**Kick-off: small three-phase motor for pumps, fans, conveyors and gearboxes**

Our machine-building customers need a foot-mounted, totally enclosed induction motor that drops onto bases they already have. We plan 30,000 a year at a factory cost of no more than €48.

**Duty**
- 180 W at the shaft, continuous, at 1,500 to 1,900 rpm loaded, in either direction
- Three-phase 60 Hz at 575 V or 333 V; an electrician changes over on site without extra parts
- Short overloads of three times rated torque
- 300 N radial at the middle of the shaft end with 200 N axial either way; bearings last 12,000 hours under both
- Ambient -20 to 40 °C, dust and hosing: IP55

**Must fit (IEC 60072, frame 63)**
- Shaft axis 63 +0/-0.5 mm above the base
- Four 7 mm holes on 100 x 80 mm, the first pair 40 mm behind the shaft shoulder
- Shaft end 11 x 23 mm, key 4 x 4 mm, M4 centre thread 10 mm deep
- Cable entries M25 x 1.5 and M20 x 1.5

**Installation**
- Connection box on top or at either side, from the same stock; cables leave on any of its four sides
- An earth point inside the box and one outside
- Fingers kept off moving parts to ISO 13857
- At most 235 mm long, 160 mm wide with cable fittings, 195 mm high, and 6 kg

**Our works**
We are a light-metal foundry with a motor winding shop. The furnaces run one casting alloy, and there is no money for a second. Final assembly is manual, so pieces that can go in wrongly will go in wrongly.

# The design

## What the duty means in numbers

On 60 Hz only a four-pole field, at 1,800 rpm, gives the speed asked for. I aim at 1,690 rpm loaded, so rated torque is 180 / (2π × 1,690 / 60) = 1.02 N m. The overload asks for 3.1 N m. I estimate a breakdown torque of 4 N m, and size the mechanical parts for 5 N m because the supply may run high.

The bearings sit 127 mm apart, and the radial load acts 28 mm outside the front one. That bearing carries 300 × 155 / 127 = 366 N.

I estimate 260 W input, so 80 W must leave a closed case.

## Main choices

| Question | Chosen | Rejected | Why it loses |
|---|---|---|---|
| Losing 80 W | Shaft fan blowing along fins | Closed case in still air | At 10 W/m²K and 50 K rise it needs 0.16 m². A smooth barrel 125 mm across and 212 mm long has 0.11 m²; deep fins could supply the rest, but they add width and casting metal |
| Box on top or side | Loose feet, pads on three sides | Feet cast on | Each box position would need its own housing |
| Axial load | Front bearing held both ways | Both bearings floating on a wave washer | The washer gives 58 N at 1 mm squeeze and is flat at 2.6 mm, about 150 N; 200 N flattens it |
| Rotor cage | Our casting alloy, A380, with large bars | Purer aluminium | It conducts better but needs a second furnace |
| Two voltages | Six terminals and three links | Two windings | Two stock items, and no change on site |

## Iron, copper and the air gap

The stator has 24 slots, two per pole and phase. Each holds 270 conductors of 0.335 mm wire: 23.8 mm² of copper in a slot of about 63 mm². At an estimated 0.44 A the density is 0.44 / 0.088 = 5.0 A/mm².

The stator bore is 58 mm and the rotor 57.4 mm, a radial gap of 0.3 mm. The rotor sheets are stamped from the slugs of the stator bore, so the rotor steel costs no extra strip. The core is then ground to size on its own shaft.

The cage has 22 bars of about 37 mm² in closed, skewed slots. The alloy's resistance costs about 6% slip, which the speed range allows.

## Holding the stator in a hot aluminium frame

The core is 0.14 mm larger than its 96 mm seat. With everything 80 K warmer, aluminium outgrows steel by 9.8e-6 × 96 × 80 = 0.075 mm, and 0.065 mm of grip remains. At -20 °C the plain 3.5 mm wall sees at most (0.14 / 96 + 9.8e-6 × 40) × 71,000 = 131 MPa, against a yield of about 160 MPa. That is my narrowest margin, taken to save a pin, and it stays open: 0.04 mm more grip reaches yield, so bore and core need limits. Where the foot-screw holes end, only about 1 mm of wall is left over the core, and a notch factor of 1.2 means yield; shallower holes, or less grip and a pin, must bring the stress there down before it is tested.

## Shaft, bearings and thrust

Both bearings are 6202-2RS C3: one size to buy. The front one sits between its pocket floor and a bore circlip, and between a shaft shoulder and a shaft circlip. The rear one slides in its pocket against the wave washer, which takes up thermal growth.

Outward thrust adds to the preload: 258 N. With 366 N radial, the equivalent load is about 620 N. Life is (7,650 / 620)³ × 10⁶ / (60 × 1,690), about 18,000 hours.

Nominal bending stress peaks where the 11 mm end meets its shoulder: 300 × 11.5 / 131 = 26 MPa. Tripled by the sharp corner, 78 MPa is still far below C45's 250 MPa or so in rotating bending.

## Air, water and fingers

Straight fan blades work in both directions. The cowl turns the air along the fins. Its grille has 6 mm square holes, 5.2 mm from the blades.

Lip seals close both shaft openings. Box and lid have rubber gaskets squeezed from 1.5 to 1.2 mm, with cast collars as stops. The shields rely on close spigots with 0.05 mm play and no gasket.

## Connections that can be turned

The box sits on four screws on a 56 mm square, so it turns in quarter steps. In star, two links join three studs and the third is stored on top. The studs lie on a 16 mm grid, so the same links also reach across the rows for delta.

## Pieces and how we make them

| Piece | Material | Process | What it asks |
|---|---|---|---|
| Housing | A380 | Die cast with four slides, bored, pads milled on three sides | Fins along each slide's pull; 3 to 4 mm barrel wall |
| Shields, feet, box, lid | A380 | Die cast; fits machined where needed | Draft, cored lumps |
| Stator and rotor cores | M400-50A | Stamped, interlocked | 0.5 mm sheet |
| Cage | A380 | Cast through the core | Closed slots |
| Shaft | C45 | Turned, knurled under the core, milled, ground | Shoulders, centres |
| Liners, wedges, separators | Aramid paper | Cut; folded or curled | Constant section |
| Winding | Enamelled copper | Wound, inserted, impregnated | Room at the coil ends |
| Fan | PP-GF30 | Injection moulded | Straight pull |
| Cowl | DC01 | Drawn, then pierced | Large radii |
| Terminal board | BMC | Compression moulded round the studs | Draft |
| Studs | C260 brass | Cold headed, thread rolled | A head that cannot turn |
| Links | C260 brass | Stamped | Flat blank |
| Rating plate | 5052-H32 | Stamped | Flat blank |
| Gaskets | NBR | Die cut | 3 mm web at the base |

Bought: bearings, seals, circlips, wave washer, key, glands, lacing tape, lead wire with sleeves and ring lugs, rivets, screws, nuts and washers.

## Assembly, and what stops mistakes

1. Line, wind, wedge, lace and impregnate the stator. Shrink it into the housing at 150 °C, leads through the neck.
2. Press the shaft into the cast rotor up to its collar; true and balance it.
3. Clip the front bearing into its shield, press both onto the shaft and fit the shaft circlip. Press on the rear bearing.
4. Slide in the rotor and screw on the front shield. Fit washer, rear shield and seals. The rear shield's bottom screw is set in by 1 mm, so it fits one way only.
5. Fit fan, circlip, cowl and feet.
6. Fit box, board, leads, earth screw and links; then glands, lid, plate and key. The board also fits half a turn round, and the seals back to front; the model has no stop for either yet. The board needs an offset screw, the seals a one-way press tool.

## Check against the brief

| Target | Verdict |
|---|---|
| 30,000 a year | Not shown: cast, stamped and moulded pieces suit it, but cycle times and capacity are to be worked out |
| €48 | Not costed, which must be done before release. Served by one alloy, rotor sheets from slugs, one foot used twice, and equal bearings and seals |
| 180 W continuous, 1,500 to 1,900 rpm | To be tested; estimate 1,675 to 1,690 rpm. Temperature at 40 °C also to be tested |
| Either direction | Met: radial blades and plain lip seals work both ways |
| 575 / 333 V | Met by moving the links: 575 / √3 = 332 V |
| Three times torque | To be tested; estimate 4 N m |
| Shaft loads, 12,000 h | Met by calculation, about 18,000 h; grease life to be tested |
| -20 to 40 °C, IP55 | To be tested; the ungasketed spigots are the doubtful joints, and need O-rings if they leak |
| Frame 63 | Met with the feet below or on either side: axis 62.8 mm, holes, shaft end and key to standard |
| Cable entries | Met: M25 and M20 |
| Box on top or side | Met, but for the cables and the width at the side, judged below. Pads left as cast would need the shaft height checked and shimmed on each motor, so those on all three sides have 0.5 mm of casting stock and are milled to 45 mm from the axis. This adds machining to every housing. Feet on the plate side cover the outer earth point there; a second M4 earth boss, on the side opposite the plate, keeps one free in every position. Feet on the plate side also turn the rating plate to the base; it needs rivet holes on another side, which the model lacks |
| Cables on four sides | Met with the box on top. Missed with it at the side: the fittings reach 81 mm from the box's centre, so they cannot point down at the base. The frame fixes the axis at 63 mm, so this is a question to the buyer: are the other three directions enough there? |
| Two earth points | Met in every position. Outside there is a tapped M4 boss on each side, and the feet cover one at most; the outer screw is not supplied |
| ISO 13857 | Grille met: blades 6 mm behind its outer face, and over 5 mm with the play taken up; air outlet at the cowl's rim to be tested with a finger probe, and its gaps, 31 mm from the fan, to be checked against the standard's distances; closer ribs if they fail |
| 235 x 160 x 195 mm | Met with the box on top: 212 x 143 x 175 mm. Missed with it at the side: about 174 mm wide. Taking 14 mm off the 42 mm deep box leaves 28 mm, too little for the M25 fitting's 31 mm hexagon; question to the buyer: is 174 mm acceptable there? |
| 6 kg | Met: 5.3 kg |

Two more weak points: the cowl clears the base by only 1.6 mm, or 0.5 mm with the feet on a side, and changing the front bearing means taking off its seal, two circlips and the shield. The first isn't settled: with the axis at its lowest, 62.5 mm, 0.2 mm is left at the side, less than a drawn cowl varies, so its sides must come in.

## Two answers still to come

With the box at the side, the model that follows is still too wide and cannot send its cables down. The buyer's answers on both hold up release, since a no to either means designing the box anew.

design.py (build123d, millimetres) builds the pieces and their assembly, and ends with product, the parts list, where each made piece names the folder of its shop programs. Its other words: bodies: what moves as one, the first standing still; joins: how the copies of a body hold; joints: a tree, each at 0 in the pose drawn; flexible: thin and springy; order: each copy with the way it comes from, and how far; show: about six seconds of the product at work; stands: false if it is held, hung or bolted down; mounted: what a wall, door or bench holds; in_place: wound, tied or threaded where it sits; yearly: how many are made in a year; spec: the ratings, loads, sizes and flows of such a product; harnesses: wires and cables with their ends, holds and runs, cut to length. Part 1 of 2:

FILE: design.py
"""Enclosed, fan-cooled cage motor, IEC frame 63 on feet: 180 W at 1690 rpm, four poles, 333/575 V, 60 Hz.
The installer brings three phases and earth through a gland, behind the plant's fuses and overload relay."""
from math import cos, hypot, radians, sin, sqrt, tan

from build123d import *


# IEC 60072 frame 63; y is counted from the shaft shoulder towards the fan
AXIS_H, FOOT_A, FOOT_B, FOOT_C, FOOT_K = 62.8, 100, 80, 40, 7  # the height lies within 63 +0/-0.5
END_D, END_L, END_THREAD = 11, 23, 10
KEY_W, KEY_L, KEY_DEPTH = 4, 16, 2.5  # ISO 773
MID = FOOT_C + FOOT_B / 2

# Die castings and threads
DRAFT, CORE_DRAFT, STOCK, WALL = 1.5, 3, 0.5, 3
TAP_DRILL = {4: 3.3, 5: 4.2}
RUN_OUT = 1.5
LOCK_D, LOCK_T = {4: 7.6, 5: 8.8}, {4: 0.9, 5: 1.6}  # lock washers, DIN 127 and DIN 7980

# Housing; its z points to the drive end and its y up
BARREL_R, HALF_L = 51.5, 52
DRIVE_BORE, STATOR_BORE, FAN_BORE = 97, 96, 95
FIN_PITCH, FIN_T, FIN_END, CROWN_R = 9.6, 1.6, 50, 135
FIN_REACH = {0: 58.5, 90: 59.5, 180: 58.5, 270: 59.5}  # by side, from the top
LUG_ANGLE, LUG_CIRCLE, LUG_REACH, LUG_W, LUG_L = 30, 111, 61, 12, 10
LUG_INSET = 1  # of the fan end's bottom lug: it clears the cowl, and the shield takes its screws one way up only
PAD_AT, PAD_FROM, PAD_W, PAD_SPAN, PAD_PITCH = 45, 28.5, 15, 73, 36
PAD_THREAD, RIVET_DEPTH = 8.5, 7
GROOVE_ID, GROOVE_H = 8, 1.2
PILOT_OD, PILOT_ID, PILOT_H, PILOT_PLAY = 11.7, 8.6, 0.8, 0.08  # rings on the feet, in those grooves
EARTH_AT, EARTH_Y, EARTH_Z, EARTH_W = 44.2, 36, 30.5, 11
NECK_W, NECK_TOP, NECK_Z = 69, 59, 10
OPENING, LAND_AT, NECK_SCREWS, NECK_THREAD = 60, 22.5, 56, 9.5
WINDOW_W, WINDOW_L, WINDOW_Z = 40, 11, 33.5
BOARD_Z, BOARD_SEAT, BOARD_THREAD, BOARD_POST_D = 5, 62, 8.5, 8
INNER_EARTH_X, INNER_EARTH_Z, INNER_EARTH_THREAD, EARTH_POST_D = 21, 1, 11, 10

# End shields; z runs outward from the joint with the housing
SHIELD_H, SHIELD_LUG_H, RIM_R, RIM_H, CUP_R, BOSS_R = 27, 14, 52, 6, 50, 17
CREST_W, CREST_L, CREST_H = 8, 16, 0.8
SPIGOT_H, SPIGOT_PLAY, HUB_R, HUB_Z, POCKET_Z = 4, 0.05, 21, 1, 17
BEARING_ID, BEARING_OD, BEARING_W, RACE_D = 15, 35, 11, 21.4  # 6202-2RS, greased for life
SEAL_ID, SEAL_OD, SEAL_W = 14, 28, 7  # DIN 3760
SEAL_Z, SEAL_STOP_D, SEAL_LEAD = SHIELD_H - SEAL_W, 25, 0.8
BEARING_Z = POCKET_Z - BEARING_W
BORE_GROOVE_D, BORE_GROOVE_W, BORE_CLIP_T = 37, 1.6, 1.5  # DIN 472: the drive bearing takes thrust both ways
WAVE_OD, WAVE_ID, WAVE_T, WAVE_FREE, WAVE_GAP = 34.4, 28, 0.4, 3, 2  # 58 N on the floating bearing

# Stator and rotor
CORE_L, STATOR_ID, AIR_GAP, STATOR_GRIP = 56, 58, 0.3, 0.14  # a shrink fit that stays tight in a hot frame
SLOTS, TOOTH_W, SLOT_FROM, SLOT_TO, SLOT_MOUTH = 24, 3.6, 30, 41.8, 2.2
FLANK = 180 / SLOTS
SLOT_R = (SLOT_TO * sin(radians(FLANK)) - TOOTH_W / 2) / (1 + sin(radians(FLANK)))
LINER_T, LINER_L = 0.25, CORE_L + 6
WEDGE_T, WEDGE_H, WEDGE_AT = 0.3, 3.5, 31.8
WEDGE_R = WEDGE_AT * sin(radians(FLANK)) - TOOTH_W / 2 - LINER_T
COIL_IN, COIL_OUT, COIL_FROM, COIL_TO = 31, 44, 32, 48
COIL_D, SEPARATOR_H, TAPE_W, TAPE_T = COIL_IN + COIL_OUT, 14, 2, 0.3
TURNS, WIRE_D = 270, 0.335  # in each slot: 45% fill, 1.5 T in the yoke
BARS, SKEW, BAR_IN, BAR_OUT, BAR_NARROW, BAR_WIDE = 22, 15, 16, 26, 1.4, 4.3
RING_IN, RING_OUT, RING_L, RING_TAPER, VANES, VANE_H = 12.5, 28.4, 8.5, 0.25, 6, 8
ROTOR_D = STATOR_ID - 2 * AIR_GAP

# Shaft and fan
BODY_D, ROTOR_ID, ROTOR_GRIP, BEARING_GRIP = 19, 20, 0.02, 0.01  # a knurl raises the core's seat by 0.1 more
CORE_STOP_D, CORE_STOP_L = 23, 4
FAN_SEAT_D, FAN_FLAT, FAN_Y, FAN_HUB_L, SHAFT_TAIL = 12, 5, 162, 12, 178
FAN_GROOVE_D, BEARING_GROOVE_D, CLIP_GROOVE_W, CLIP_T = 11.5, 14.3, 1.1, 1  # DIN 471
FAN_D, FAN_T, FAN_FIT_L, FAN_GATE_T, BLADES, BLADE_H = 104, 2, 7, 1.2, 9, 21
DRIVE_SHOULDER = MID - HALF_L - POCKET_Z + BEARING_W
FAN_SHOULDER = 2 * MID - DRIVE_SHOULDER
FAN_CLIP_Y, BEARING_CLIP_Y = FAN_Y + FAN_HUB_L + 0.2, DRIVE_SHOULDER - BEARING_W - CLIP_GROOVE_W
SHAFT_STEPS = [  # diameter, and the y at which it ends
    (END_D, 0), (SEAL_ID, DRIVE_SHOULDER - BEARING_W - 3), (BEARING_ID + BEARING_GRIP, DRIVE_SHOULDER),
    (BODY_D, MID - CORE_L / 2 - CORE_STOP_L), (CORE_STOP_D, MID - CORE_L / 2),
    (ROTOR_ID + ROTOR_GRIP, MID + CORE_L / 2), (BODY_D, FAN_SHOULDER),
    (BEARING_ID + BEARING_GRIP, FAN_SHOULDER + BEARING_W + 1), (SEAL_ID, FAN_Y), (FAN_SEAT_D, SHAFT_TAIL)]
SHAFT_CHAMFER, CENTRE_D = 0.5, 5.5
CENTRE_DEPTH = CENTRE_D / 2 / tan(radians(30))

# Cowl
COWL_Y, COWL_L, COWL_T, COWL_SIDE, COWL_TOP, COWL_END_R = 131, 58, 0.8, 62.3, 61.2, 9
DENT_AT, DENT_W, DENT_R, SIDE_LOBE, TOP_LOBE, LOBE_R, COWL_SCREW_Y = 62, 13, 5, 38, 37, 10, 141
GRILLE_R, GRILLE_HOLE, GRILLE_PITCH = 44, 6, 9.5  # ISO 13857: squares of 6, over 5 from the blades
COWL_HOLE, GUARD_ANGLE = 5, 17

# Feet; x runs outward from the bolt holes
SOLE_L, SOLE_IN, SOLE_OUT, SOLE_T, RELIEF_L, RELIEF_H = 98, -13.5, 11.5, 8, 50, 1
SADDLE_L, SADDLE_IN, SADDLE_H = 60, -22, AXIS_H - PAD_AT
FOOT_SCREW_X, FOOT_SCREW_SEAT = (PAD_SPAN - FOOT_A) / 2, SADDLE_H - 5
SADDLE_SLOPE = Plane((SOLE_OUT, 0, SOLE_T), z_dir=(-10, 0, -12))

# Terminal box
BOX_Y = MID - NECK_Z
GASKET_W, LID_GASKET_W, GASKET_T, GASKET_SET = 69.5, 90.4, 1.5, 1.2
BOX_COLLAR_D, LID_COLLAR_D, COLLAR_PLAY = 7, 7.5, 0.5
BASE_W, BOX_W, BOX_H, FLANGE_W, FLANGE_T, EAR_T, LID_SCREWS = 72, 79, 42, 90, 4, 7.5, 80
ENTRY_AT, ENTRY_W, ENTRY_H, ENTRY_R, ENTRY_Z, ENTRY_WALL = 45.5, 66, 38.5, 16, 22.5, 5
GLANDS = {25: (-17, 31, 35.5, 18), 20: (17.5, 27, 33.5, 15.5)}  # EN 60423 thread: place, spanner, length, mouth
GLAND_PITCH, GLAND_THREAD_L = 1.5, 8
LID_W, LID_H = 95, 8
LID_T, SKIRT_H, LID_ROOM, LID_ROOM_R = 2.5, 2.8, 81, 19
BOX_Z = AXIS_H + NECK_TOP + GASKET_SET
LID_Z = BOX_Z + BOX_H + GASKET_SET - SKIRT_H

# Terminal board
BOARD_W, BOARD_L, BOARD_T, BOARD_H, BOARD_SCREW_SEAT, STUD_PITCH = 30, 46, 8, 14, 5, 16
BARRIER_L, BARRIER_T, BARRIER_TOPS = 9, 2, {1: 23, -1: 18}  # by row: the star's links pass over the low ones
STUD_AF, STUD_HEAD_H, STUD_BODY_D, STUD_BODY_L, STUD_THREAD_L = 8, 2.5, 6.5, 11, 13
LINK_W, LINK_T, LINK_HOLE, LUG_T, NUT_H, WASHER_T = 8.5, 0.8, 4.4, 0.8, 3.2, 0.8
STUD_SHOULDER, STUD_BLANK_D, STUD_NECK = BOARD_H + 0.5, 3.55, 0.8

# Rating plate
PLATE_L, PLATE_W, PLATE_T, PLATE_R, PLATE_AT, RIVET_D, RIVET_HOLE, RIVET_PITCH = 92, 55, 0.8, 3, 59.8, 2.5, 2.9, 55


def slope(degrees):
    return tan(radians(degrees))


def polar(r, degrees):
    return r * cos(radians(degrees)), r * sin(radians(degrees))


def crowned(reach, place):
    """How far the arc over the fin tips stands out, at a place beside its middle."""
    return reach - CROWN_R + sqrt(CROWN_R**2 - place**2)


def rounded_outline(points, radii):
    """Sketches a polygon; radii rounds its corners, by their index."""
    with BuildSketch() as outline:
        with BuildLine():
            Polyline(*points, close=True)
        make_face()
        for index, radius in radii.items():
            fillet(outline.vertices().sort_by_distance((*points[index], 0))[0], radius)
    return outline.sketch


def turned(points, mode=Mode.ADD, radii=None):
    """Revolves an outline of (r, z) about Z."""
    revolve(Plane.XZ * rounded_outline(points, radii or {}), Axis.Z, mode=mode)


def ring(outside, inside, z0, z1, mode=Mode.ADD):
    turned([(inside / 2, z0), (outside / 2, z0), (outside / 2, z1), (inside / 2, z1)], mode)


def pad(plane, width, length, radius, amount, taper=0, mode=Mode.ADD, edge=0):
    """Extrudes a rounded rectangle from a plane; edge rounds its top."""
    with BuildPart() as block:
        with BuildSketch():
            RectangleRounded(width, length, radius)
        extrude(amount=amount, taper=taper)
        if edge:
            fillet(block.edges().group_by(Axis.Z)[-1], edge)
    add(plane * block.part, mode=mode)


def level(z, x=0, y=0):
    return Plane((x, y, z))


def boss(diameter, height, taper=CORE_DRAFT, mode=Mode.ADD):
    """A drafted boss, or with a negative taper a core pin, that hangs below each location."""
    Cone(diameter / 2 + height * slope(taper), diameter / 2, height, align=(Align.CENTER, Align.CENTER, Align.MAX), mode=mode)


def tapped_hole(size, depth):
    """What drill and tap take away below z = 0."""
    core = TAP_DRILL[size] / 2
    with BuildPart() as hole:
        turned([(0, 0), (size / 2, 0), (size / 2, -depth), (core, -depth), (core, -depth - RUN_OUT), (0, -depth - RUN_OUT)])
    return hole.part


def lug_places(inset):
    return [Rot(Z=a) * Pos(LUG_CIRCLE / 2 - less, 0) for a, less in ((LUG_ANGLE, 0), (180 - LUG_ANGLE, 0), (270, inset))]


def notched_square(width, notch_at, radius):
    """(x, y, radius) round a square whose corners give way to four screws."""
    return [(*tuple(Vector(x, y).rotate(Axis.Z, a))[:2], r) for a in range(0, 360, 90)
            for x, y, r in ((width / 2, notch_at, 2), (notch_at, notch_at, radius), (notch_at, width / 2, 2))]


def through_corners(corners):
    return rounded_outline([corner[:2] for corner in corners], {n: corner[2] for n, corner in enumerate(corners)})


def opening():
    """The passage through neck and box floor."""
    return through_corners(notched_square(OPENING, LAND_AT, 5))


def neck_plane(x, z, y=NECK_TOP):
    return Plane((x, y, z), (1, 0, 0), (0, 1, 0))


def side_plane(x, y, z):
    return Plane((x, y, z), (0, 1, 0), (1, 0, 0))


# Mouths of the housing's holes. The feet fit its bottom and either side.
PAD_MOUTHS = [Plane(Rot(Z=side) * side_plane(PAD_AT, i * PAD_SPAN / 2, j * PAD_PITCH / 2).location)
              for side in (0, 180, 270) for i in (-1, 1) for j in (-1, 1)]
SIDE_MOUTHS, FOOT_MOUTHS = PAD_MOUTHS[:8], PAD_MOUTHS[8:]
NECK_MOUTHS = [neck_plane(i * NECK_SCREWS / 2, NECK_Z + j * NECK_SCREWS / 2) for i in (-1, 1) for j in (-1, 1)]
BOARD_MOUTHS = [neck_plane(0, BOARD_Z + i * STUD_PITCH / 2, BOARD_SEAT) for i in (-1, 1)]
INNER_EARTH_MOUTH = neck_plane(INNER_EARTH_X, INNER_EARTH_Z, BOARD_SEAT)
POSTS = [(BOARD_MOUTHS, BOARD_POST_D), ([INNER_EARTH_MOUTH], EARTH_POST_D)]
LUG_MOUTHS = [Plane(place.position + (0, 0, end * HALF_L), z_dir=(0, 0, end))
              for end, inset in ((-1, LUG_INSET), (1, 0)) for place in lug_places(inset)]
EARTH_MOUTHS = [Plane((side * EARTH_AT, EARTH_Y, EARTH_Z), z_dir=(side, 0, 0)) for side in (1, -1)]  # feet on a side cover one
RIVET_MOUTHS = [side_plane(PLATE_AT, 0, i * RIVET_PITCH / 2) for i in (-1, 1)]
# Mouths, diameter and depth of the threads, and of the pins that core them
HOUSING_TAPS = [(PAD_MOUTHS, 5, PAD_THREAD), (NECK_MOUTHS, 4, NECK_THREAD), (BOARD_MOUTHS, 4, BOARD_THREAD),
                ([INNER_EARTH_MOUTH], 4, INNER_EARTH_THREAD), (EARTH_MOUTHS, 4, 6)]
HOUSING_PINS = [([mouth.offset(STOCK) for mouth in SIDE_MOUTHS], 3.9, 10), ([mouth.offset(STOCK) for mouth in FOOT_MOUTHS], 3.9, 6),
                (NECK_MOUTHS, 3.25, 14.5), ([*BOARD_MOUTHS, *EARTH_MOUTHS], 3.2, 7), ([INNER_EARTH_MOUTH], 3.25, 13),
                ([mouth.offset(STOCK) for mouth in LUG_MOUTHS], 3.9, 9)]


def fin(side, place, tip, thickness, height=24):
    """The section of a fin that its slide leaves upward, turned to its side of the housing."""
    with Locations(Rot(Z=side) * Pos(place, tip)):
        Trapezoid(thickness + 2 * height * slope(DRAFT), height, 90 - DRAFT, align=(Align.CENTER, Align.MAX))


def lug_outlines(inset):
    height = polar(LUG_CIRCLE / 2, LUG_ANGLE)[1]
    with BuildSketch() as lugs:
        for side, place, tip in ((90, height, LUG_REACH + 1), (180, 0, LUG_REACH + 1), (270, -height, LUG_REACH + 1)):
            fin(side, place, tip, LUG_W, 30)
        Circle(LUG_REACH, mode=Mode.INTERSECT)
        if inset:
            split(bisect_by=Plane.XZ.offset(LUG_REACH - inset), keep=Keep.BOTTOM)
        fillet([v for v in lugs.vertices() if hypot(v.X, v.Y) > LUG_CIRCLE / 2], 1.5)
        Circle(BARREL_R - 3, mode=Mode.SUBTRACT)
    return lugs.sketch


def corner_block(reach, width):
    """A block on the barrel's diagonal, where two slides meet: each half is drafted for its own."""
    diagonal = Plane((0, 0, 0), z_dir=(1, -1, 0))
    with BuildPart() as half:
        with BuildSketch():
            Rectangle(reach, width + 1, align=(Align.MIN, Align.CENTER))
        extrude(amount=reach - PAD_FROM, taper=DRAFT)
    with BuildPart() as block:
        add(side_plane(PAD_FROM, PAD_FROM - 0.5, 0) * half.part)
        split(bisect_by=diagonal)
        mirror(about=diagonal)
        chamfer(block.edges().filter_by(Axis.Z).sort_by_distance((reach, reach, 0))[0], 1)
    return block.part


# (r, z) of the bore as cast, where the two cores meet at the waist, and as machined
CORED_BORE = [(DRIVE_BORE / 2 - 0.3, HALF_L + STOCK), (FAN_BORE / 2 - 1.1, -CORE_L / 2), (FAN_BORE / 2 - 0.3, -HALF_L - STOCK)]
HOUSING_BORE = [(DRIVE_BORE / 2, HALF_L + 1), (DRIVE_BORE / 2, CORE_L / 2 + 1.5), (STATOR_BORE / 2, CORE_L / 2),
                (STATOR_BORE / 2, -CORE_L / 2), (FAN_BORE / 2, -CORE_L / 2), (FAN_BORE / 2, -HALF_L - 1)]


def within(points):
    """The solid between Z and a line of (r, z)."""
    with BuildPart() as solid:
        turned([(0, points[0][1]), *points, (0, points[-1][1])])
    return solid.part


def housing_casting():
    end = HALF_L + STOCK
    with BuildPart() as lugs:
        extrude(lug_outlines(0), end, dir=(0, 0, 1))
        extrude(lug_outlines(LUG_INSET), end, dir=(0, 0, -1))
        backs = [(BARREL_R - 2, end), (BARREL_R - 2, HALF_L - LUG_L - 0.6), (LUG_REACH + 1, HALF_L - LUG_L)]
        add(within(backs + [(r, -z) for r, z in reversed(backs)]), mode=Mode.SUBTRACT)
    with BuildPart() as cores:  # what slides and pins keep free
        extrude(neck_plane(0, NECK_Z) * opening(), -20, taper=CORE_DRAFT)
        Cylinder(BARREL_R - 0.5, 2 * end, mode=Mode.SUBTRACT)
        for mouths, d in POSTS:
            with Locations(*mouths):
                boss(d, 20, mode=Mode.SUBTRACT)
        pad(neck_plane(0, WINDOW_Z), WINDOW_W, WINDOW_L, 3, -20, CORE_DRAFT)
        add(within(CORED_BORE))
        for mouths, d, depth in HOUSING_PINS:
            with Locations(*mouths):
                boss(d, depth, -DRAFT)
    with BuildPart() as pads:
        Cylinder(BARREL_R - 0.1, 2 * end)
        pad(neck_plane(0, NECK_Z, NECK_TOP - 24), NECK_W + 1.3, NECK_W + 1.3, 2.5, 24, DRAFT)
        for mouths, d in POSTS:
            with Locations(*mouths):
                boss(d, BOARD_SEAT - NECK_TOP)
        with Locations((0, 0, -PAD_PITCH / 2), (0, 0, PAD_PITCH / 2)), PolarLocations(0, 4):
            add(corner_block(PAD_AT, PAD_W))
        for mouth in PAD_MOUTHS:
            pad(mouth, PAD_W - 1.5, PAD_W - 1.5, 1, STOCK, DRAFT)
        with Locations((0, 0, EARTH_Z)):
            for turn in (0, 90):
                add((Rot(Z=turn) * corner_block(EARTH_AT, EARTH_W)).split(Plane.XZ.offset(-EARTH_Y - 6.5)))
        for mouth in RIVET_MOUTHS:
            pad(mouth.offset(-10), FIN_PITCH + 1, 6.5, 1, 10, DRAFT)
    with BuildPart() as housing:
        with BuildSketch() as section:
            Circle(BARREL_R)
            for side, reach in FIN_REACH.items():
                for place in ((k - 3.5) * FIN_PITCH for k in range(8)):
                    under_foot = side and abs(place) > PAD_FROM
                    fin(side, place, PAD_AT - 1 if under_foot else crowned(reach, place), FIN_T)
            fillet([v for v in section.vertices() if hypot(v.X, v.Y) < BARREL_R + 0.1 and abs(v.Y) > 1], 0.8)
        extrude(amount=end, both=True)
        add(within([(40, -FIN_END - 1), (70, 1 - FIN_END), (70, FIN_END - 1), (40, FIN_END + 1)]), mode=Mode.INTERSECT)
        fillet([e for e in housing.edges() if e.length < 1.1 * FIN_T and hypot(e.center().X, e.center().Y) > BARREL_R + 3], 2)
        add([lugs.part, pads.part])
        add(cores.part, mode=Mode.SUBTRACT)
    return housing.part


def make_housing():
    with BuildPart() as housing:
        add(housing_casting())
        Box(200, 200, 2 * HALF_L, mode=Mode.INTERSECT)
        add(within(HOUSING_BORE), mode=Mode.SUBTRACT)
        with Locations(*PAD_MOUTHS):
            Box(PAD_W, PAD_W, STOCK, align=(Align.CENTER, Align.CENTER, Align.MIN), mode=Mode.SUBTRACT)
        with BuildSketch(*PAD_MOUTHS):
            Circle(PILOT_OD / 2)
            Circle(GROOVE_ID / 2, mode=Mode.SUBTRACT)
        extrude(amount=-GROOVE_H, mode=Mode.SUBTRACT)
        with Locations(*LUG_MOUTHS):
            Hole(2.5, LUG_L + 1)
        add([mouth * tapped_hole(size, depth) for mouths, size, depth in HOUSING_TAPS for mouth in mouths], mode=Mode.SUBTRACT)
        with Locations(*RIVET_MOUTHS):
            Hole(RIVET_D / 2, RIVET_DEPTH)
    return housing.part


def cowl_screw_planes(reach, z):
    return [Plane((*polar(reach, a), z), (0, 0, 1), (*polar(1, a), 0)) for a in range(45, 360, 90)]


COWL_MOUTHS = cowl_screw_planes(DENT_AT - COWL_T, COWL_SCREW_Y - MID - HALF_L)
COWL_THREAD = 8


def shield_casting(bore, pocket_z, inset=0, cowl_posts=False):
    spigot, pocket, seal, stop = bore / 2, BEARING_OD / 2, SEAL_OD / 2, SEAL_STOP_D / 2
    with BuildPart() as shield:
        turned([(RIM_R, -STOCK), (RIM_R - 0.3, RIM_H), (CUP_R, RIM_H + 1), (CUP_R - 1, SHIELD_H - 4.5), (BOSS_R + 1.5, SHIELD_H - 2),
                (BOSS_R, SHIELD_H), (seal - 0.3, SHIELD_H), (seal - 0.7, SEAL_Z + STOCK), (stop - 0.6, SEAL_Z + STOCK),
                (stop - 0.3, pocket_z - STOCK), (pocket - 1, pocket_z - STOCK), (pocket - 0.3, HUB_Z), (HUB_R, HUB_Z),
                (HUB_R + 0.8, SHIELD_H - 2.3 - WALL), (spigot - 3, SHIELD_H - 4.2 - WALL), (spigot - 2, -SPIGOT_H),
                (spigot + 0.3, -SPIGOT_H), (spigot + 0.6, -STOCK)], radii={1: 1, 3: 3.5, 4: 1, 5: 0.8, 13: 1.5, 14: 1.5})
        with BuildSketch(level(SHIELD_H - 6)), PolarLocations((HUB_R + spigot) / 2 - 1, 6, LUG_ANGLE):  # ribs
            Rectangle(spigot - HUB_R - 1, 2.8)
        ribs = list(shield.pending_faces)
        extrude(amount=-7, taper=CORE_DRAFT)
        extrude(ribs, 1)
        with Locations((0, 0, SHIELD_H)), Locations(lug_places(inset)):
            boss(13.5, SHIELD_H - SHIELD_LUG_H, -CORE_DRAFT, Mode.SUBTRACT)
        extrude(level(-STOCK) * lug_outlines(inset), SHIELD_LUG_H + STOCK, taper=DRAFT)
        if cowl_posts:  # with ribs beside them, which keep fingers out of the cowl's lobes
            with BuildSketch(level(-STOCK)):
                with PolarLocations(DENT_AT - COWL_T, 4, 45):
                    RectangleRounded(13.5, 8.4, 1.5, align=(Align.MAX, Align.CENTER))
                for angle in (a + side * GUARD_ANGLE for a in range(45, 360, 90) for side in (-1, 1)):
                    if abs(angle % 120 - LUG_ANGLE) > 10:
                        with PolarLocations(LUG_REACH, 1, angle):
                            RectangleRounded(13, 2.5, 1, align=(Align.MAX, Align.CENTER))
            extrude(amount=SHIELD_LUG_H + STOCK, taper=1)
        else:  # a low crest marks the top
            pad(level(RIM_H, 0, CUP_R + CREST_H - 2), CREST_W, 4, 1.6, CREST_L, DRAFT, edge=1)
        with Locations((0, 0, SHIELD_LUG_H)), Locations(lug_places(inset)):
            boss(5.5, SHIELD_LUG_H + STOCK, 2, Mode.SUBTRACT)
    return shield.part


def bearing_pocket(pocket_z):
    """(r, z) of the pocket, H7, and of the wall between it and the seal, from the inside."""
    pocket, stop = BEARING_OD / 2, SEAL_STOP_D / 2
    return [(pocket + 1, HUB_Z - 0.5), (pocket, HUB_Z + 0.5), (pocket, pocket_z), (stop, pocket_z), (stop, SEAL_Z)]


# (r, z) from the seal's shoulder out to its lead-in
SEAL_SEAT = [(SEAL_OD / 2, SEAL_Z), (SEAL_OD / 2, SHIELD_H - SEAL_LEAD), (SEAL_OD / 2 + SEAL_LEAD * slope(20), SHIELD_H)]


def machined_shield(bore, pocket_z, inset=0, cowl_posts=False):
    with BuildPart() as shield:
        add(shield_casting(bore, pocket_z, inset, cowl_posts))
        ring(140, bore - SPIGOT_PLAY, -SPIGOT_H - 1, 0, Mode.SUBTRACT)
        add(within(bearing_pocket(pocket_z) + SEAL_SEAT), mode=Mode.SUBTRACT)
    return shield.part


def make_drive_shield():
    with BuildPart() as shield:
        add(machined_shield(DRIVE_BORE, POCKET_Z))
        ring(BORE_GROOVE_D, 0, BEARING_Z - BORE_GROOVE_W, BEARING_Z, Mode.SUBTRACT)
    return shield.part


def make_fan_shield():
    with BuildPart() as shield:
        add(machined_shield(FAN_BORE, POCKET_Z + WAVE_GAP, LUG_INSET, cowl_posts=True))
        with Locations(*COWL_MOUTHS):
            add(tapped_hole(4, COWL_THREAD), mode=Mode.SUBTRACT)
    return shield.part


def foot_hollow():
    """The relief between the soles, and the room for the screw heads above it."""
    with BuildPart() as hollow:
        pad(level(-STOCK, (SADDLE_IN + SOLE_OUT) / 2), SOLE_OUT - SADDLE_IN - 2 * WALL + 1, SADDLE_L - 2 * WALL - 1, 3,
            FOOT_SCREW_SEAT + STOCK, CORE_DRAFT, edge=0.6)
        split(bisect_by=SADDLE_SLOPE.offset(WALL))
        with BuildSketch(Plane.YZ), Locations((0, RELIEF_H)):
            Trapezoid(RELIEF_L + 3, 2, 45, align=(Align.CENTER, Align.MAX))
        extrude(amount=SADDLE_L / 2, both=True)
    return hollow.part


def foot_casting():
    with BuildPart() as gussets:
        pad(level(SOLE_T - 1, SOLE_IN + 1.7), 2.4, FOOT_B + 8, 0.5, 10, DRAFT)
        with BuildSketch(Plane.YZ):
            Polygon((-FOOT_B / 2 - 3, SOLE_T - 1), (FOOT_B / 2 + 3, SOLE_T - 1), (0, 27), align=None)
        extrude(amount=SADDLE_IN, mode=Mode.INTERSECT)
    with BuildPart() as foot:
        pad(level(-STOCK, (SADDLE_IN + SOLE_OUT) / 2), SOLE_OUT - SADDLE_IN, SADDLE_L, 1.2, STOCK + SADDLE_H + PILOT_H, DRAFT)
        split(bisect_by=SADDLE_SLOPE)
        pad(level(-STOCK, (SOLE_IN + SOLE_OUT) / 2), SOLE_OUT - SOLE_IN, SOLE_L, 1.2, SOLE_T + STOCK, DRAFT)
        add(gussets.part)
        add(foot_hollow(), mode=Mode.SUBTRACT)
    return foot.part


def make_foot():
    with BuildPart() as foot:
        add(foot_casting())
        split(bisect_by=Plane.XY)
        split(bisect_by=level(SADDLE_H), keep=Keep.BOTTOM)
        with BuildSketch(level(SADDLE_H, FOOT_SCREW_X)), GridLocations(0, PAD_PITCH, 1, 2):
            Circle((PILOT_OD - PILOT_PLAY) / 2)
            Circle(PILOT_ID / 2, mode=Mode.SUBTRACT)
        extrude(amount=PILOT_H)
        with Locations((0, 0, SOLE_T)), GridLocations(0, FOOT_B, 1, 2):
            Hole(FOOT_K / 2)
        with Locations((FOOT_SCREW_X, 0, SADDLE_H)), GridLocations(0, PAD_PITCH, 1, 2):
            Hole(2.75)
    return foot.part


def slot_flank(start, inset=0):
    """Both ends of a slot's side, from the radius start to its round bottom."""
    return (Vector(start, start * slope(FLANK) - (TOOTH_W / 2 + inset) / cos(radians(FLANK))),
            Vector(SLOT_TO - SLOT_R, 0) + polar(SLOT_R - inset, 90 + FLANK))


def slot(start, inset=0):
    """A pear-shaped stator slot between parallel teeth."""
    near, far = slot_flank(start, inset)
    with BuildSketch() as outline:
        with BuildLine():
            sides = Polyline(far, near, (near.X, -near.Y), (far.X, -far.Y))
            ThreePointArc(sides @ 1, (SLOT_TO - inset, 0), far)
        make_face()
    return outline.sketch


def make_stator_core():
    with BuildPart() as core:
        with BuildSketch():
            Circle((STATOR_BORE + STATOR_GRIP) / 2)
            Circle(STATOR_ID / 2, mode=Mode.SUBTRACT)
            with PolarLocations(0, SLOTS):
                add(slot(SLOT_FROM), mode=Mode.SUBTRACT)
            with PolarLocations(STATOR_ID / 2, SLOTS):
                Rectangle(4, SLOT_MOUTH, mode=Mode.SUBTRACT)
        extrude(amount=CORE_L / 2, both=True)
    return core.part


def make_slot_liner():
    """Its edges run up under the tooth tips."""
    with BuildPart() as liner:
        with BuildSketch():
            add(slot(SLOT_FROM))
            add(slot(SLOT_FROM - 1, LINER_T), mode=Mode.SUBTRACT)
        extrude(amount=LINER_L / 2, both=True)
    return liner.part


def wedge_outline(inset=0):
    leg_end = slot_flank(SLOT_FROM + WEDGE_H, LINER_T + inset)[0]
    bend = Vector(WEDGE_AT, 0) + polar(WEDGE_R - inset, 90 + FLANK)
    with BuildSketch() as outline:
        with BuildLine():
            sides = Polyline(bend, leg_end, (leg_end.X, -leg_end.Y), (bend.X, -bend.Y))
            ThreePointArc(sides @ 1, (WEDGE_AT - WEDGE_R + inset, 0), bend)
        make_face()
    return outline.sketch


def make_slot_wedge():
    """A U whose legs lap the liner from inside: over 3 of creepage from wire to iron."""
    with BuildPart() as wedge:
        with BuildSketch():
            add(wedge_outline())
            add(wedge_outline(WEDGE_T), mode=Mode.SUBTRACT)
        extrude(amount=LINER_L / 2, both=True)
    return wedge.part


def coil_end(grow=0):
    """The section of the coil ends, as (r, z)."""
    r0, r1, z0, z1 = COIL_IN - grow, COIL_OUT + grow, COIL_FROM - grow, COIL_TO + grow
    return rounded_outline([(r0, z0), (r1, z0), (r1, z1), (r0, z1)], {1: 2 + grow, 2: 5 + grow, 3: 5 + grow})


def make_winding():
    """The room of all three phases. Their ends lie in two tiers, with a separator between them."""
    with BuildPart() as winding:
        with BuildSketch(), PolarLocations(0, SLOTS):
            add(slot(SLOT_FROM + WEDGE_H, LINER_T) + wedge_outline(WEDGE_T))
        extrude(amount=COIL_FROM + 1)
        revolve(Plane.XZ * coil_end(), Axis.Z)
        add(Pos(Z=COIL_TO) * make_phase_separator(), mode=Mode.SUBTRACT)
        mirror(about=Plane.XY)
    return winding.part


def make_phase_separator():
    with BuildPart() as separator:
        ring(COIL_D + LINER_T, COIL_D - LINER_T, -SEPARATOR_H, 0)  # without the lap of its ends
    return separator.part


def make_lacing():
    """A stitch round the coil ends at every second tooth, chained along their crest."""
    with BuildPart() as stitch:
        extrude(Plane.XZ * (coil_end(TAPE_T) - coil_end()), TAPE_W / 2, both=True)
    with BuildPart() as lacing:
        ring(COIL_D + TAPE_W, COIL_D - TAPE_W, COIL_TO, COIL_TO + TAPE_T)
        with PolarLocations(0, SLOTS // 2, FLANK):
            add(stitch.part)
    return lacing.part


def bar_sections():
    with BuildSketch() as bar:
        Polygon((BAR_IN, -BAR_NARROW / 2), (BAR_OUT, -BAR_WIDE / 2), (BAR_OUT, BAR_WIDE / 2), (BAR_IN, BAR_NARROW / 2), align=None)
        for r, width in ((BAR_IN, BAR_NARROW), (BAR_OUT, BAR_WIDE)):
            with BuildLine():
                way = 1 if r == BAR_OUT else -1
                arc = ThreePointArc((r, -way * width / 2), (r + way * width / 2, 0), (r, way * width / 2))
                Line(arc @ 1, arc @ 0)
            make_face()
    with BuildSketch() as bars, PolarLocations(0, BARS):
        add(bar.sketch)
    return bars.sketch


def skewed(sketch):
    return [Solid.extrude_linear_with_rotation(Pos(Z=-CORE_L / 2) * face, (0, 0, 0), (0, 0, CORE_L), SKEW) for face in sketch.faces()]


def make_rotor_core(diameter=ROTOR_D):
    with BuildSketch() as lamination:
        Circle(diameter / 2)
        Circle(ROTOR_ID / 2, mode=Mode.SUBTRACT)
    with BuildPart() as core:
        extrude(lamination.sketch, CORE_L / 2, both=True)
        add(skewed(bar_sections()), mode=Mode.SUBTRACT)
    return core.part


def make_cage():
    face, top = CORE_L / 2, CORE_L / 2 + RING_L
    with BuildPart() as cage:
        turned([(RING_IN, face), (RING_OUT, face), (RING_OUT - RING_TAPER, top), (RING_IN + 2 * RING_TAPER, top)])
        with BuildSketch(level(top)), PolarLocations((RING_IN + RING_OUT) / 2, VANES):
            RectangleRounded(9.5, 2.8, 1)
        extrude(amount=VANE_H, taper=CORE_DRAFT)
        with Locations((0, 0, top + 4)), PolarLocations((RING_IN + RING_OUT) / 2, VANES, 180 / VANES):
            boss(3, 4)  # pegs for balancing washers
        mirror(about=Plane.XY)
        add(skewed(bar_sections()))
    return cage.part


def shaft_outline(steps=SHAFT_STEPS):
    """(r, y) along the shaft: shoulders are chamfered, and the smallest steps are cones."""
    points, start = [], -END_L
    radii = [0, *(d / 2 for d, _ in steps), 0]
    for before, r, after, (_, end) in zip(radii, radii[1:], radii[2:], steps):
        edge = r - SHAFT_CHAMFER
        points += [(edge, start)] * (edge > before + 0.2)
        points += [(r, start + SHAFT_CHAMFER * (r > before)), (r, end - SHAFT_CHAMFER * (r > after))]
        points += [(edge, end)] * (edge > after + 0.2)
        start = end
    return points


def make_shaft():
    with BuildPart() as shaft:
        add(within(shaft_outline()))
        for d, y in ((BEARING_GROOVE_D, BEARING_CLIP_Y), (FAN_GROOVE_D, FAN_CLIP_Y)):
            ring(BODY_D, d, y, y + CLIP_GROOVE_W, Mode.SUBTRACT)
        with BuildSketch(Plane((0, END_D / 2 - KEY_DEPTH, -END_L / 2), (0, 0, 1), (0, 1, 0))):
            SlotOverall(KEY_L, KEY_W)
        extrude(amount=KEY_W, mode=Mode.SUBTRACT)
        with Locations((0, FAN_FLAT, FAN_Y)):
            Box(FAN_SEAT_D, 3, SHAFT_TAIL - FAN_Y, align=(Align.CENTER, Align.MIN, Align.MIN), mode=Mode.SUBTRACT)
        with Locations(Plane((0, 0, -END_L), z_dir=(0, 0, -1))):
            CounterSinkHole(2, CENTRE_D / 2, END_THREAD, 60)
            Hole(TAP_DRILL[4] / 2, END_THREAD + 3)
        turned([(0, SHAFT_TAIL), (CENTRE_D / 2, SHAFT_TAIL), (0, SHAFT_TAIL - CENTRE_DEPTH)], Mode.SUBTRACT)
    return shaft.part


def make_fan():
    r, hub_r = FAN_SEAT_D / 2, FAN_SEAT_D / 2 + 3
    with BuildPart() as fan:
        with BuildSketch(), PolarLocations(hub_r - 1, BLADES, 90):
            Rectangle(FAN_D / 2, FAN_T, align=(Align.MIN, Align.CENTER))
        extrude(amount=BLADE_H + 1, taper=0.7)
        turned([(0, 0), (FAN_D / 2 - 0.5, 0), (FAN_D / 2 - 2, BLADE_H), (26, BLADE_H), (hub_r + 2, FAN_HUB_L - 2), (0, FAN_HUB_L - 2)],
               Mode.INTERSECT, {2: 4, 3: 6})
        turned([(0, 0), (FAN_D / 2, 0), (FAN_D / 2 - 0.1, FAN_T), (hub_r, FAN_T), (hub_r - 0.3, FAN_HUB_L), (0, FAN_HUB_L)], radii={3: 1})
        for z, ease in ((0, 0), (FAN_FIT_L, 0), (FAN_HUB_L, 0.06)):
            with BuildSketch(level(z)):
                Circle((FAN_SEAT_D - 0.05) / 2 + ease)
                split(bisect_by=Plane.XZ.offset(-FAN_FLAT - ease))
        loft(ruled=True, mode=Mode.SUBTRACT)
        turned([(0, 0), (r, 0), (r, FAN_GATE_T), (0, FAN_GATE_T + r * slope(31))], Mode.SUBTRACT)  # the gate, drilled out
    return fan.part


def cowl_body():
    """Four crowned sides, with a dent for a screw in each corner."""
    side, top = Vector(crowned(COWL_SIDE, SIDE_LOBE), SIDE_LOBE), Vector(TOP_LOBE, crowned(COWL_TOP, TOP_LOBE))
    dent = [Vector(DENT_AT, end * DENT_W / 2).rotate(Axis.Z, 45) for end in (-1, 1)]
    with BuildLine() as half:
        Polyline(side, *dent, top)
        mirror(about=Plane.YZ)
        ThreePointArc((side.X, -side.Y), (COWL_SIDE, 0), side)
        ThreePointArc(top, (0, COWL_TOP), (-top.X, top.Y))
    with BuildPart() as body:
        with BuildSketch() as outline:
            make_face([edge.rotate(Axis.Z, a) for a in (0, 180) for edge in half.edges()])
            for corner, radius in ((dent[0], DENT_R), (side, LOBE_R), (top, LOBE_R)):
                fillet([v for v in outline.vertices() if abs(hypot(v.X, v.Y) - corner.length) < 0.01], radius)
        extrude(amount=COWL_L)
        fillet(body.edges().group_by(Axis.Z)[-1], COWL_END_R)
    return body.part


GRILLE = [(i * GRILLE_PITCH, j * GRILLE_PITCH) for i in range(-5, 6) for j in range(-5, 6) if hypot(i, j) * GRILLE_PITCH < GRILLE_R]


def cowl_shell():
    with BuildPart() as shell:
        add(cowl_body())
        offset(amount=-COWL_T, openings=shell.faces().sort_by(Axis.Z)[0])
    return shell.part


def make_cowl():
    with BuildPart() as cowl:
        add(cowl_shell())
        with BuildSketch(level(COWL_L)), Locations(*GRILLE):
            RectangleRounded(GRILLE_HOLE, GRILLE_HOLE, 1)
        extrude(amount=-COWL_T, mode=Mode.SUBTRACT)
        with Locations(*cowl_screw_planes(DENT_AT, COWL_SCREW_Y - COWL_Y)):
            Hole(COWL_HOLE / 2, 2)
    return cowl.part


ENTRY_MOUTHS = {thread: side_plane(ENTRY_AT, place, ENTRY_Z) for thread, (place, *_) in GLANDS.items()}


def entry_outline(inset=0):
    """The U-shaped bay that carries the glands, seen from the side."""
    with BuildSketch(Plane.YZ.offset(OPENING / 2)) as outline:
        with Locations((0, BOX_H)):
            Trapezoid(ENTRY_W - 2 * inset, ENTRY_H - inset, 90 - DRAFT, rotation=180, align=(Align.CENTER, Align.MIN))
        fillet(outline.vertices().group_by(Axis.Y)[0], ENTRY_R - inset)
    return outline.sketch


def box_room():
    with BuildPart() as room:
        extrude(entry_outline(2.4), ENTRY_AT - OPENING / 2, dir=(1, 0, 0))
        split(bisect_by=Plane((ENTRY_AT - ENTRY_WALL, 0, ENTRY_Z), z_dir=(-1, 0, slope(DRAFT))))
        for z, width in ((WALL, BASE_W - 4), (8, BOX_W - 6), (BOX_H, BOX_W - 4)):
            with BuildSketch(level(z)):
                RectangleRounded(width, width, 8.5)
        loft(ruled=True)
        extrude(level(WALL) * opening(), -WALL, taper=5)
    return room.part


def collars(z, pitch, diameter):
    """A bare collar round each screw stops the gasket's squeeze at 20% and carries the earth across it."""
    with BuildPart() as stops:
        with BuildSketch(level(z)), GridLocations(pitch, pitch, 2, 2):
            Circle(diameter / 2)
        extrude(amount=-GASKET_SET, taper=CORE_DRAFT)
    return stops.part


def box_casting():
    rise = BOX_H - 7
    with BuildPart() as box:
        for z, width, radius in ((0, BASE_W - 0.3, 3), (2.5, BASE_W, 3), (7, BOX_W, 9), (BOX_H, BOX_W + 2 * rise * slope(1), 9.5)):
            with BuildSketch(level(z)):
                RectangleRounded(width, width, radius)
        loft(ruled=True)
        pad(level(BOX_H), FLANGE_W, FLANGE_W, 4, -FLANGE_T, DRAFT)
        with BuildSketch(level(BOX_H)), GridLocations(LID_SCREWS - 2, LID_SCREWS - 2, 2, 2):
            RectangleRounded(12, 12, 4)
        extrude(amount=-EAR_T, taper=CORE_DRAFT)
        extrude(entry_outline(), ENTRY_AT - OPENING / 2, dir=(1, 0, 0))
        add(collars(0, NECK_SCREWS, BOX_COLLAR_D))
        add(box_room(), mode=Mode.SUBTRACT)
        for thread, mouth in ENTRY_MOUTHS.items():
            with Locations(mouth):
                boss(thread - GLAND_PITCH - 2 * STOCK, 10, -CORE_DRAFT, Mode.SUBTRACT)
    return box.part


def make_terminal_box():
    with BuildPart() as box:
        add(box_casting())
        for thread, mouth in ENTRY_MOUTHS.items():
            with Locations(mouth):
                Hole(thread / 2, 10)
        with Locations((0, 0, WALL)), GridLocations(NECK_SCREWS, NECK_SCREWS, 2, 2):
            Hole(2.25, WALL + GASKET_SET)
        with Locations((0, 0, BOX_H)), GridLocations(LID_SCREWS, LID_SCREWS, 2, 2):
            Hole(2, EAR_T)
    return box.part


def make_lid():
    with BuildPart() as lid:
        pad(Plane.XY, LID_W, LID_W, 4, LID_H, 2, edge=1.5)
        pad(Plane.XY, FLANGE_W + 1.8, FLANGE_W + 1.8, 3, SKIRT_H, CORE_DRAFT, Mode.SUBTRACT, 0.6)
        pad(level(SKIRT_H), LID_ROOM, LID_ROOM, LID_ROOM_R, LID_H - LID_T - SKIRT_H, 10, Mode.SUBTRACT, 1.5)
        add(collars(SKIRT_H, LID_SCREWS, LID_COLLAR_D))
        with Locations((0, 0, LID_H)), GridLocations(LID_SCREWS, LID_SCREWS, 2, 2):
            boss(4.5, LID_H - SKIRT_H + GASKET_SET, mode=Mode.SUBTRACT)
    return lid.part


# Each gasket is glued to the piece whose collars locate it
BASE_GASKET_R, LID_GASKET_R = (BOX_COLLAR_D + COLLAR_PLAY) / 2, (LID_COLLAR_D + COLLAR_PLAY) / 2
BASE_GASKET_INSIDE = NECK_SCREWS + 2 * BASE_GASKET_R
LID_GASKET_CORNERS = notched_square(LID_GASKET_W, LID_SCREWS / 2 - LID_GASKET_R, LID_GASKET_R)


def make_base_gasket():
    with BuildPart() as gasket:
        with BuildSketch():
            RectangleRounded(GASKET_W, GASKET_W, 2)
            RectangleRounded(BASE_GASKET_INSIDE, BASE_GASKET_INSIDE, BASE_GASKET_R, mode=Mode.SUBTRACT)
        extrude(amount=GASKET_T)
    return gasket.part


def make_lid_gasket():
    """It passes inside the screws, so that their holes stay outside the seal."""
    with BuildPart() as gasket:
        with BuildSketch():
            add(through_corners(LID_GASKET_CORNERS))
            RectangleRounded(LID_ROOM, LID_ROOM, LID_ROOM_R, mode=Mode.SUBTRACT)
        extrude(amount=GASKET_T)
    return gasket.part


def stud_places():
    return GridLocations(STUD_PITCH, STUD_PITCH, 2, 3)


def make_stud():
    """z = 0 is the shoulder that the lead's lug bears on; the hexagon lies buried in the board."""
    with BuildPart() as stud:
        turned([(0, -STUD_BODY_L), (STUD_BODY_D / 2, -STUD_BODY_L), (STUD_BODY_D / 2, 0), (STUD_BLANK_D / 2, 0),
                (STUD_BLANK_D / 2, STUD_NECK), (2, STUD_NECK), (2, STUD_THREAD_L), (0, STUD_THREAD_L)])
        with BuildSketch(level(-STUD_BODY_L)):
            RegularPolygon(STUD_AF / 2, 6, major_radius=False)
        extrude(amount=STUD_HEAD_H)
    return stud.part


def make_terminal_board():
    with BuildPart() as board:
        pad(Plane.XY, BOARD_W, BOARD_L, 4, BOARD_T, DRAFT)
        with Locations((0, 0, BOARD_H)), stud_places():
            boss(11, BOARD_H - BOARD_T)
        for row, top in BARRIER_TOPS.items():  # they keep a lug from swinging to the next phase
            with BuildSketch(level(BOARD_T, row * (BOARD_W - BARRIER_L - 1) / 2)), GridLocations(0, STUD_PITCH, 1, 2):
                RectangleRounded(BARRIER_L, BARRIER_T, 0.6)
            extrude(amount=top - BOARD_T, taper=1)
        with GridLocations(0, STUD_PITCH, 1, 2), Locations((0, 0, BOARD_T)):
            boss(8.8, BOARD_T - BOARD_SCREW_SEAT, -CORE_DRAFT, Mode.SUBTRACT)
            boss(4.8, BOARD_T, -1, Mode.SUBTRACT)
        with Locations((0, 0, STUD_SHOULDER)), stud_places():
            add(make_stud(), mode=Mode.SUBTRACT)
    return board.part


def make_link():
    with BuildPart() as link:
        with BuildSketch():
            RectangleRounded(LINK_W, STUD_PITCH + LINK_W, 3)
            with GridLocations(0, STUD_PITCH, 1, 2):
                Circle(LINK_HOLE / 2, mode=Mode.SUBTRACT)
        extrude(amount=LINK_T)
    return link.part


def make_rating_plate():
    with BuildPart() as plate:
        with BuildSketch():
            RectangleRounded(PLATE_W, PLATE_L, PLATE_R)
            with GridLocations(0, RIVET_PITCH, 1, 2):
                Circle(RIVET_HOLE / 2, mode=Mode.SUBTRACT)
        extrude(amount=PLATE_T)
    return plate.part


# Bought parts
def make_washer():
    with BuildPart() as washer:
        ring(9, 4.3, 0, WASHER_T)
    return washer.part


def make_lock_washer(size):
    """Pressed flat, as it sits."""
    with BuildPart() as washer:
        ring(LOCK_D[size], size + 0.2, 0, LOCK_T[size])
        Box(size, 0.5, size, align=(Align.MIN, Align.CENTER, Align.CENTER), mode=Mode.SUBTRACT)
    return washer.part


def make_bearing_ring(diameter, play):
    """One ring of a sealed 6202; the balls and seals are drawn as part of the outer one."""
    race, middle = RACE_D / 2 + play, BEARING_W / 2
    with BuildPart() as bearing:
        turned([(diameter / 2, 0), (race, 0), (race, middle - 2), (race - 1.5, middle), (race, middle + 2), (race, BEARING_W),
                (diameter / 2, BEARING_W)], radii={3: 3})
    return bearing.part


def make_seal():
    lip, rim = SEAL_ID / 2, SEAL_OD / 2 + 0.05
    with BuildPart() as seal:
        turned([(lip - 0.1, 2), (lip + 1, 1), (lip + 2, 1), (lip + 2, 4.5), (rim - 1.5, 4.5), (rim - 1.5, 0), (rim, 0), (rim, SEAL_W),
                (rim - 1.5, SEAL_W), (rim - 2, SEAL_W - 1), (rim - 3, SEAL_W - 1), (rim - 3.5, SEAL_W), (lip + 0.1, SEAL_W), (lip + 0.8, 4.5)])
    return seal.part


def make_wave_washer():
    """Drawn as fitted, with its crests 0.2 into the bearing and the pocket's floor."""
    swing = (WAVE_GAP - WAVE_T) / 2 + 0.2
    edges = [Edge.make_spline([Vector(*polar(r, a), swing * cos(radians(3 * a)) - WAVE_T / 2) for a in range(0, 360, 15)], periodic=True)
             for r in (WAVE_ID / 2, WAVE_OD / 2)]
    with BuildPart() as washer:
        add(Solid.extrude(Face.make_surface_from_curves(*edges), (0, 0, WAVE_T)))
    return washer.part


def make_circlip(groove_d):
    r = groove_d / 2
    with BuildPart() as clip:
        with BuildSketch():
            with Locations((0, -0.4)):
                Circle(r + 1.7)
            with Locations((0, r + 1.2)):
                RectangleRounded(8, 4, 1.5)
                with GridLocations(4.4, 0, 2, 1):
                    Circle(0.85, mode=Mode.SUBTRACT)
            Circle(r, mode=Mode.SUBTRACT)
            Rectangle(1, groove_d, align=(Align.CENTER, Align.MIN), mode=Mode.SUBTRACT)
        extrude(amount=CLIP_T)
    return clip.part


def make_bore_circlip():
    r = BORE_GROOVE_D / 2
    with BuildPart() as clip:
        with BuildSketch():
            Circle(r)
            with Locations((0, 0.7)):
                Circle(r - 2.7, mode=Mode.SUBTRACT)
            Rectangle(12, r, align=(Align.CENTER, Align.MIN), mode=Mode.SUBTRACT)
            with Locations(polar(r - 3, 65), polar(r - 3, 115)):
                Circle(2.4)
                Circle(1.25, mode=Mode.SUBTRACT)
        extrude(amount=BORE_CLIP_T)
    return clip.part


def make_key():
    with BuildPart() as key:
        with BuildSketch():
            SlotOverall(KEY_L, KEY_W + 0.02, rotation=90)
        extrude(amount=KEY_W)
    return key.part


def make_cap_screw(length):
    with BuildPart() as screw:
        turned([(0, -length), (2.5, -length), (2.5, 0), (4.25, 0), (4.25, 5), (0, 5)], radii={4: 0.6})
        with BuildSketch(level(5)):
            RegularPolygon(2, 6, major_radius=False)
        extrude(amount=-2.75, mode=Mode.SUBTRACT)
    return screw.part


def make_pan_screw(length):
    with BuildPart() as screw:
        turned([(0, -length), (2, -length), (2, 0), (4, 0), (4, 2.6), (1.5, 3.1), (0, 3.1)], radii={4: 1.6})
        with BuildSketch(level(3.1)):
            Rectangle(4.4, 1)
            Rectangle(1, 4.4)
        extrude(amount=-1.8, mode=Mode.SUBTRACT)
    return screw.part


def make_nut():
    with BuildPart() as nut:
        with BuildSketch():
            RegularPolygon(3.5, 6, major_radius=False)
            Circle(2, mode=Mode.SUBTRACT)
        extrude(amount=NUT_H)
    return nut.part


def make_rivet():
    r = RIVET_D / 2 + 0.04
    with BuildPart() as rivet:
        turned([(0, -6), (r, -6), (r, 0), (2.4, 0), (2.4, 1.7), (0, 1.7)], radii={4: 1.5})
    return rivet.part


def make_gland(thread):
    """Body, ribbed cap and sealing insert, whose membrane stays shut until a cable goes in."""
    # One solid, without the sealing ring that comes under its shoulder
    _, spanner, length, mouth = GLANDS[thread]
    r, grip_from, grip_to = spanner / 2, 12, length - 11
    with BuildPart() as gland:
        for z0, z1, flat in ((0, 5, r - 0.8), (grip_from, grip_to, r + 0.4)):
            with BuildSketch(level(z0)):
                RegularPolygon(flat, 6, major_radius=False)
                if z0:
                    with PolarLocations(flat, 6, 30), GridLocations(0, spanner / 20, 1, 8):
                        Rectangle(0.6, 0.7, mode=Mode.SUBTRACT)
            extrude(amount=z1 - z0)
        turned([(0, 0), (r + 0.9, 0), (r + 0.9, grip_from), (r + 2, grip_from + 1), (r + 2, grip_to - 2),
                (r + 0.5, grip_to), (0, grip_to)], Mode.INTERSECT)
        turned([(0, -GLAND_THREAD_L), (thread / 2, -GLAND_THREAD_L), (thread / 2, 0), (r - 2, 0), (r - 2, 6), (r - 3, 6.7),
                (r - 2, 7.4), (r - 2, 8.5), (r, 8.5), (r, grip_to), (r - 0.5, length), (0, length)], radii={8: 0.8, 10: 5})
        turned([(0, length), (mouth / 2 + 0.5, length), (mouth / 2, length - 0.5), (mouth / 2, length - 4), (mouth / 2 - 1, length - 5),
                (mouth / 2 - 1, grip_from), (0, grip_from)], Mode.SUBTRACT)
        ring(mouth - 1, 0, -GLAND_THREAD_L, grip_from - 1, Mode.SUBTRACT)
    return gland.part


def to_drive(y):
    """On the axis at y, with z towards the drive end and y up."""
    return Plane((0, y, AXIS_H), (1, 0, 0), (0, -1, 0)).location


def to_fan(y):
    return Plane((0, y, AXIS_H), (-1, 0, 0), (0, 1, 0)).location


# The terminals, linked in star: row, place along it, and the links and packing washers under the top washer
TERMINALS = {"U1": (1, -1, 0), "V1": (1, 0, 0), "W1": (1, 1, 0), "W2": (-1, -1, 3), "U2": (-1, 0, 3), "V2": (-1, 1, 2)}
BOARD_AT = Pos(0, MID - BOARD_Z, AXIS_H + BOARD_SEAT)


def terminal(row, place, above=0):
    return BOARD_AT * Pos(row * STUD_PITCH / 2, place * STUD_PITCH, STUD_SHOULDER + above)


def layer(row, place, n):
    return terminal(row, place, LUG_T + NUT_H + n * LINK_T)

if __name__ == "__main__":
    frame, drive_end, fan_end = to_drive(MID), to_drive(MID - HALF_L), to_fan(MID + HALF_L)
    box_at, feet = Pos(0, BOX_Y, BOX_Z), [Pos(0, MID) * Rot(Z=a) * Pos(FOOT_A / 2, 0) for a in (0, 180)]
    foot, liner, wedge, stud, link = make_foot(), make_slot_liner(), make_slot_wedge(), make_stud(), make_link()
    inner_ring, outer_ring = make_bearing_ring(BEARING_ID, 0), make_bearing_ring(BEARING_OD, 0.04)
    separator, lacing, both_ways = make_phase_separator(), make_lacing(), (frame, to_fan(MID))
    seal, nut, rivet, washer = make_seal(), make_nut(), make_rivet(), make_washer()
    lock4, lock5, on_lock4, on_lock5 = make_lock_washer(4), make_lock_washer(5), Pos(Z=LOCK_T[4]), Pos(Z=LOCK_T[5])
    shield_screw, foot_screw = make_cap_screw(25), make_cap_screw(14)
    short_screw, box_screw, lid_screw = make_pan_screw(8), make_pan_screw(12), make_pan_screw(14)
    cowl_seats = [to_fan(COWL_SCREW_Y) * plane.location for plane in cowl_screw_planes(DENT_AT, 0)]
    foot_seats = [place * Pos(FOOT_SCREW_X, j * PAD_PITCH / 2, FOOT_SCREW_SEAT) * Rot(X=180) for place in feet for j in (-1, 1)]
    shield_seats = [end * Pos(Z=SHIELD_LUG_H) * place
                    for end, inset in ((drive_end, 0), (fan_end, LUG_INSET)) for place in lug_places(inset)]
    box_seats = [box_at * Pos(Z=WALL) * place for place in GridLocations(NECK_SCREWS, NECK_SCREWS, 2, 2)]
    board_seats = [frame * mouth.location * Pos(Z=BOARD_SCREW_SEAT) for mouth in BOARD_MOUTHS]
    earth_seat = frame * INNER_EARTH_MOUTH.location
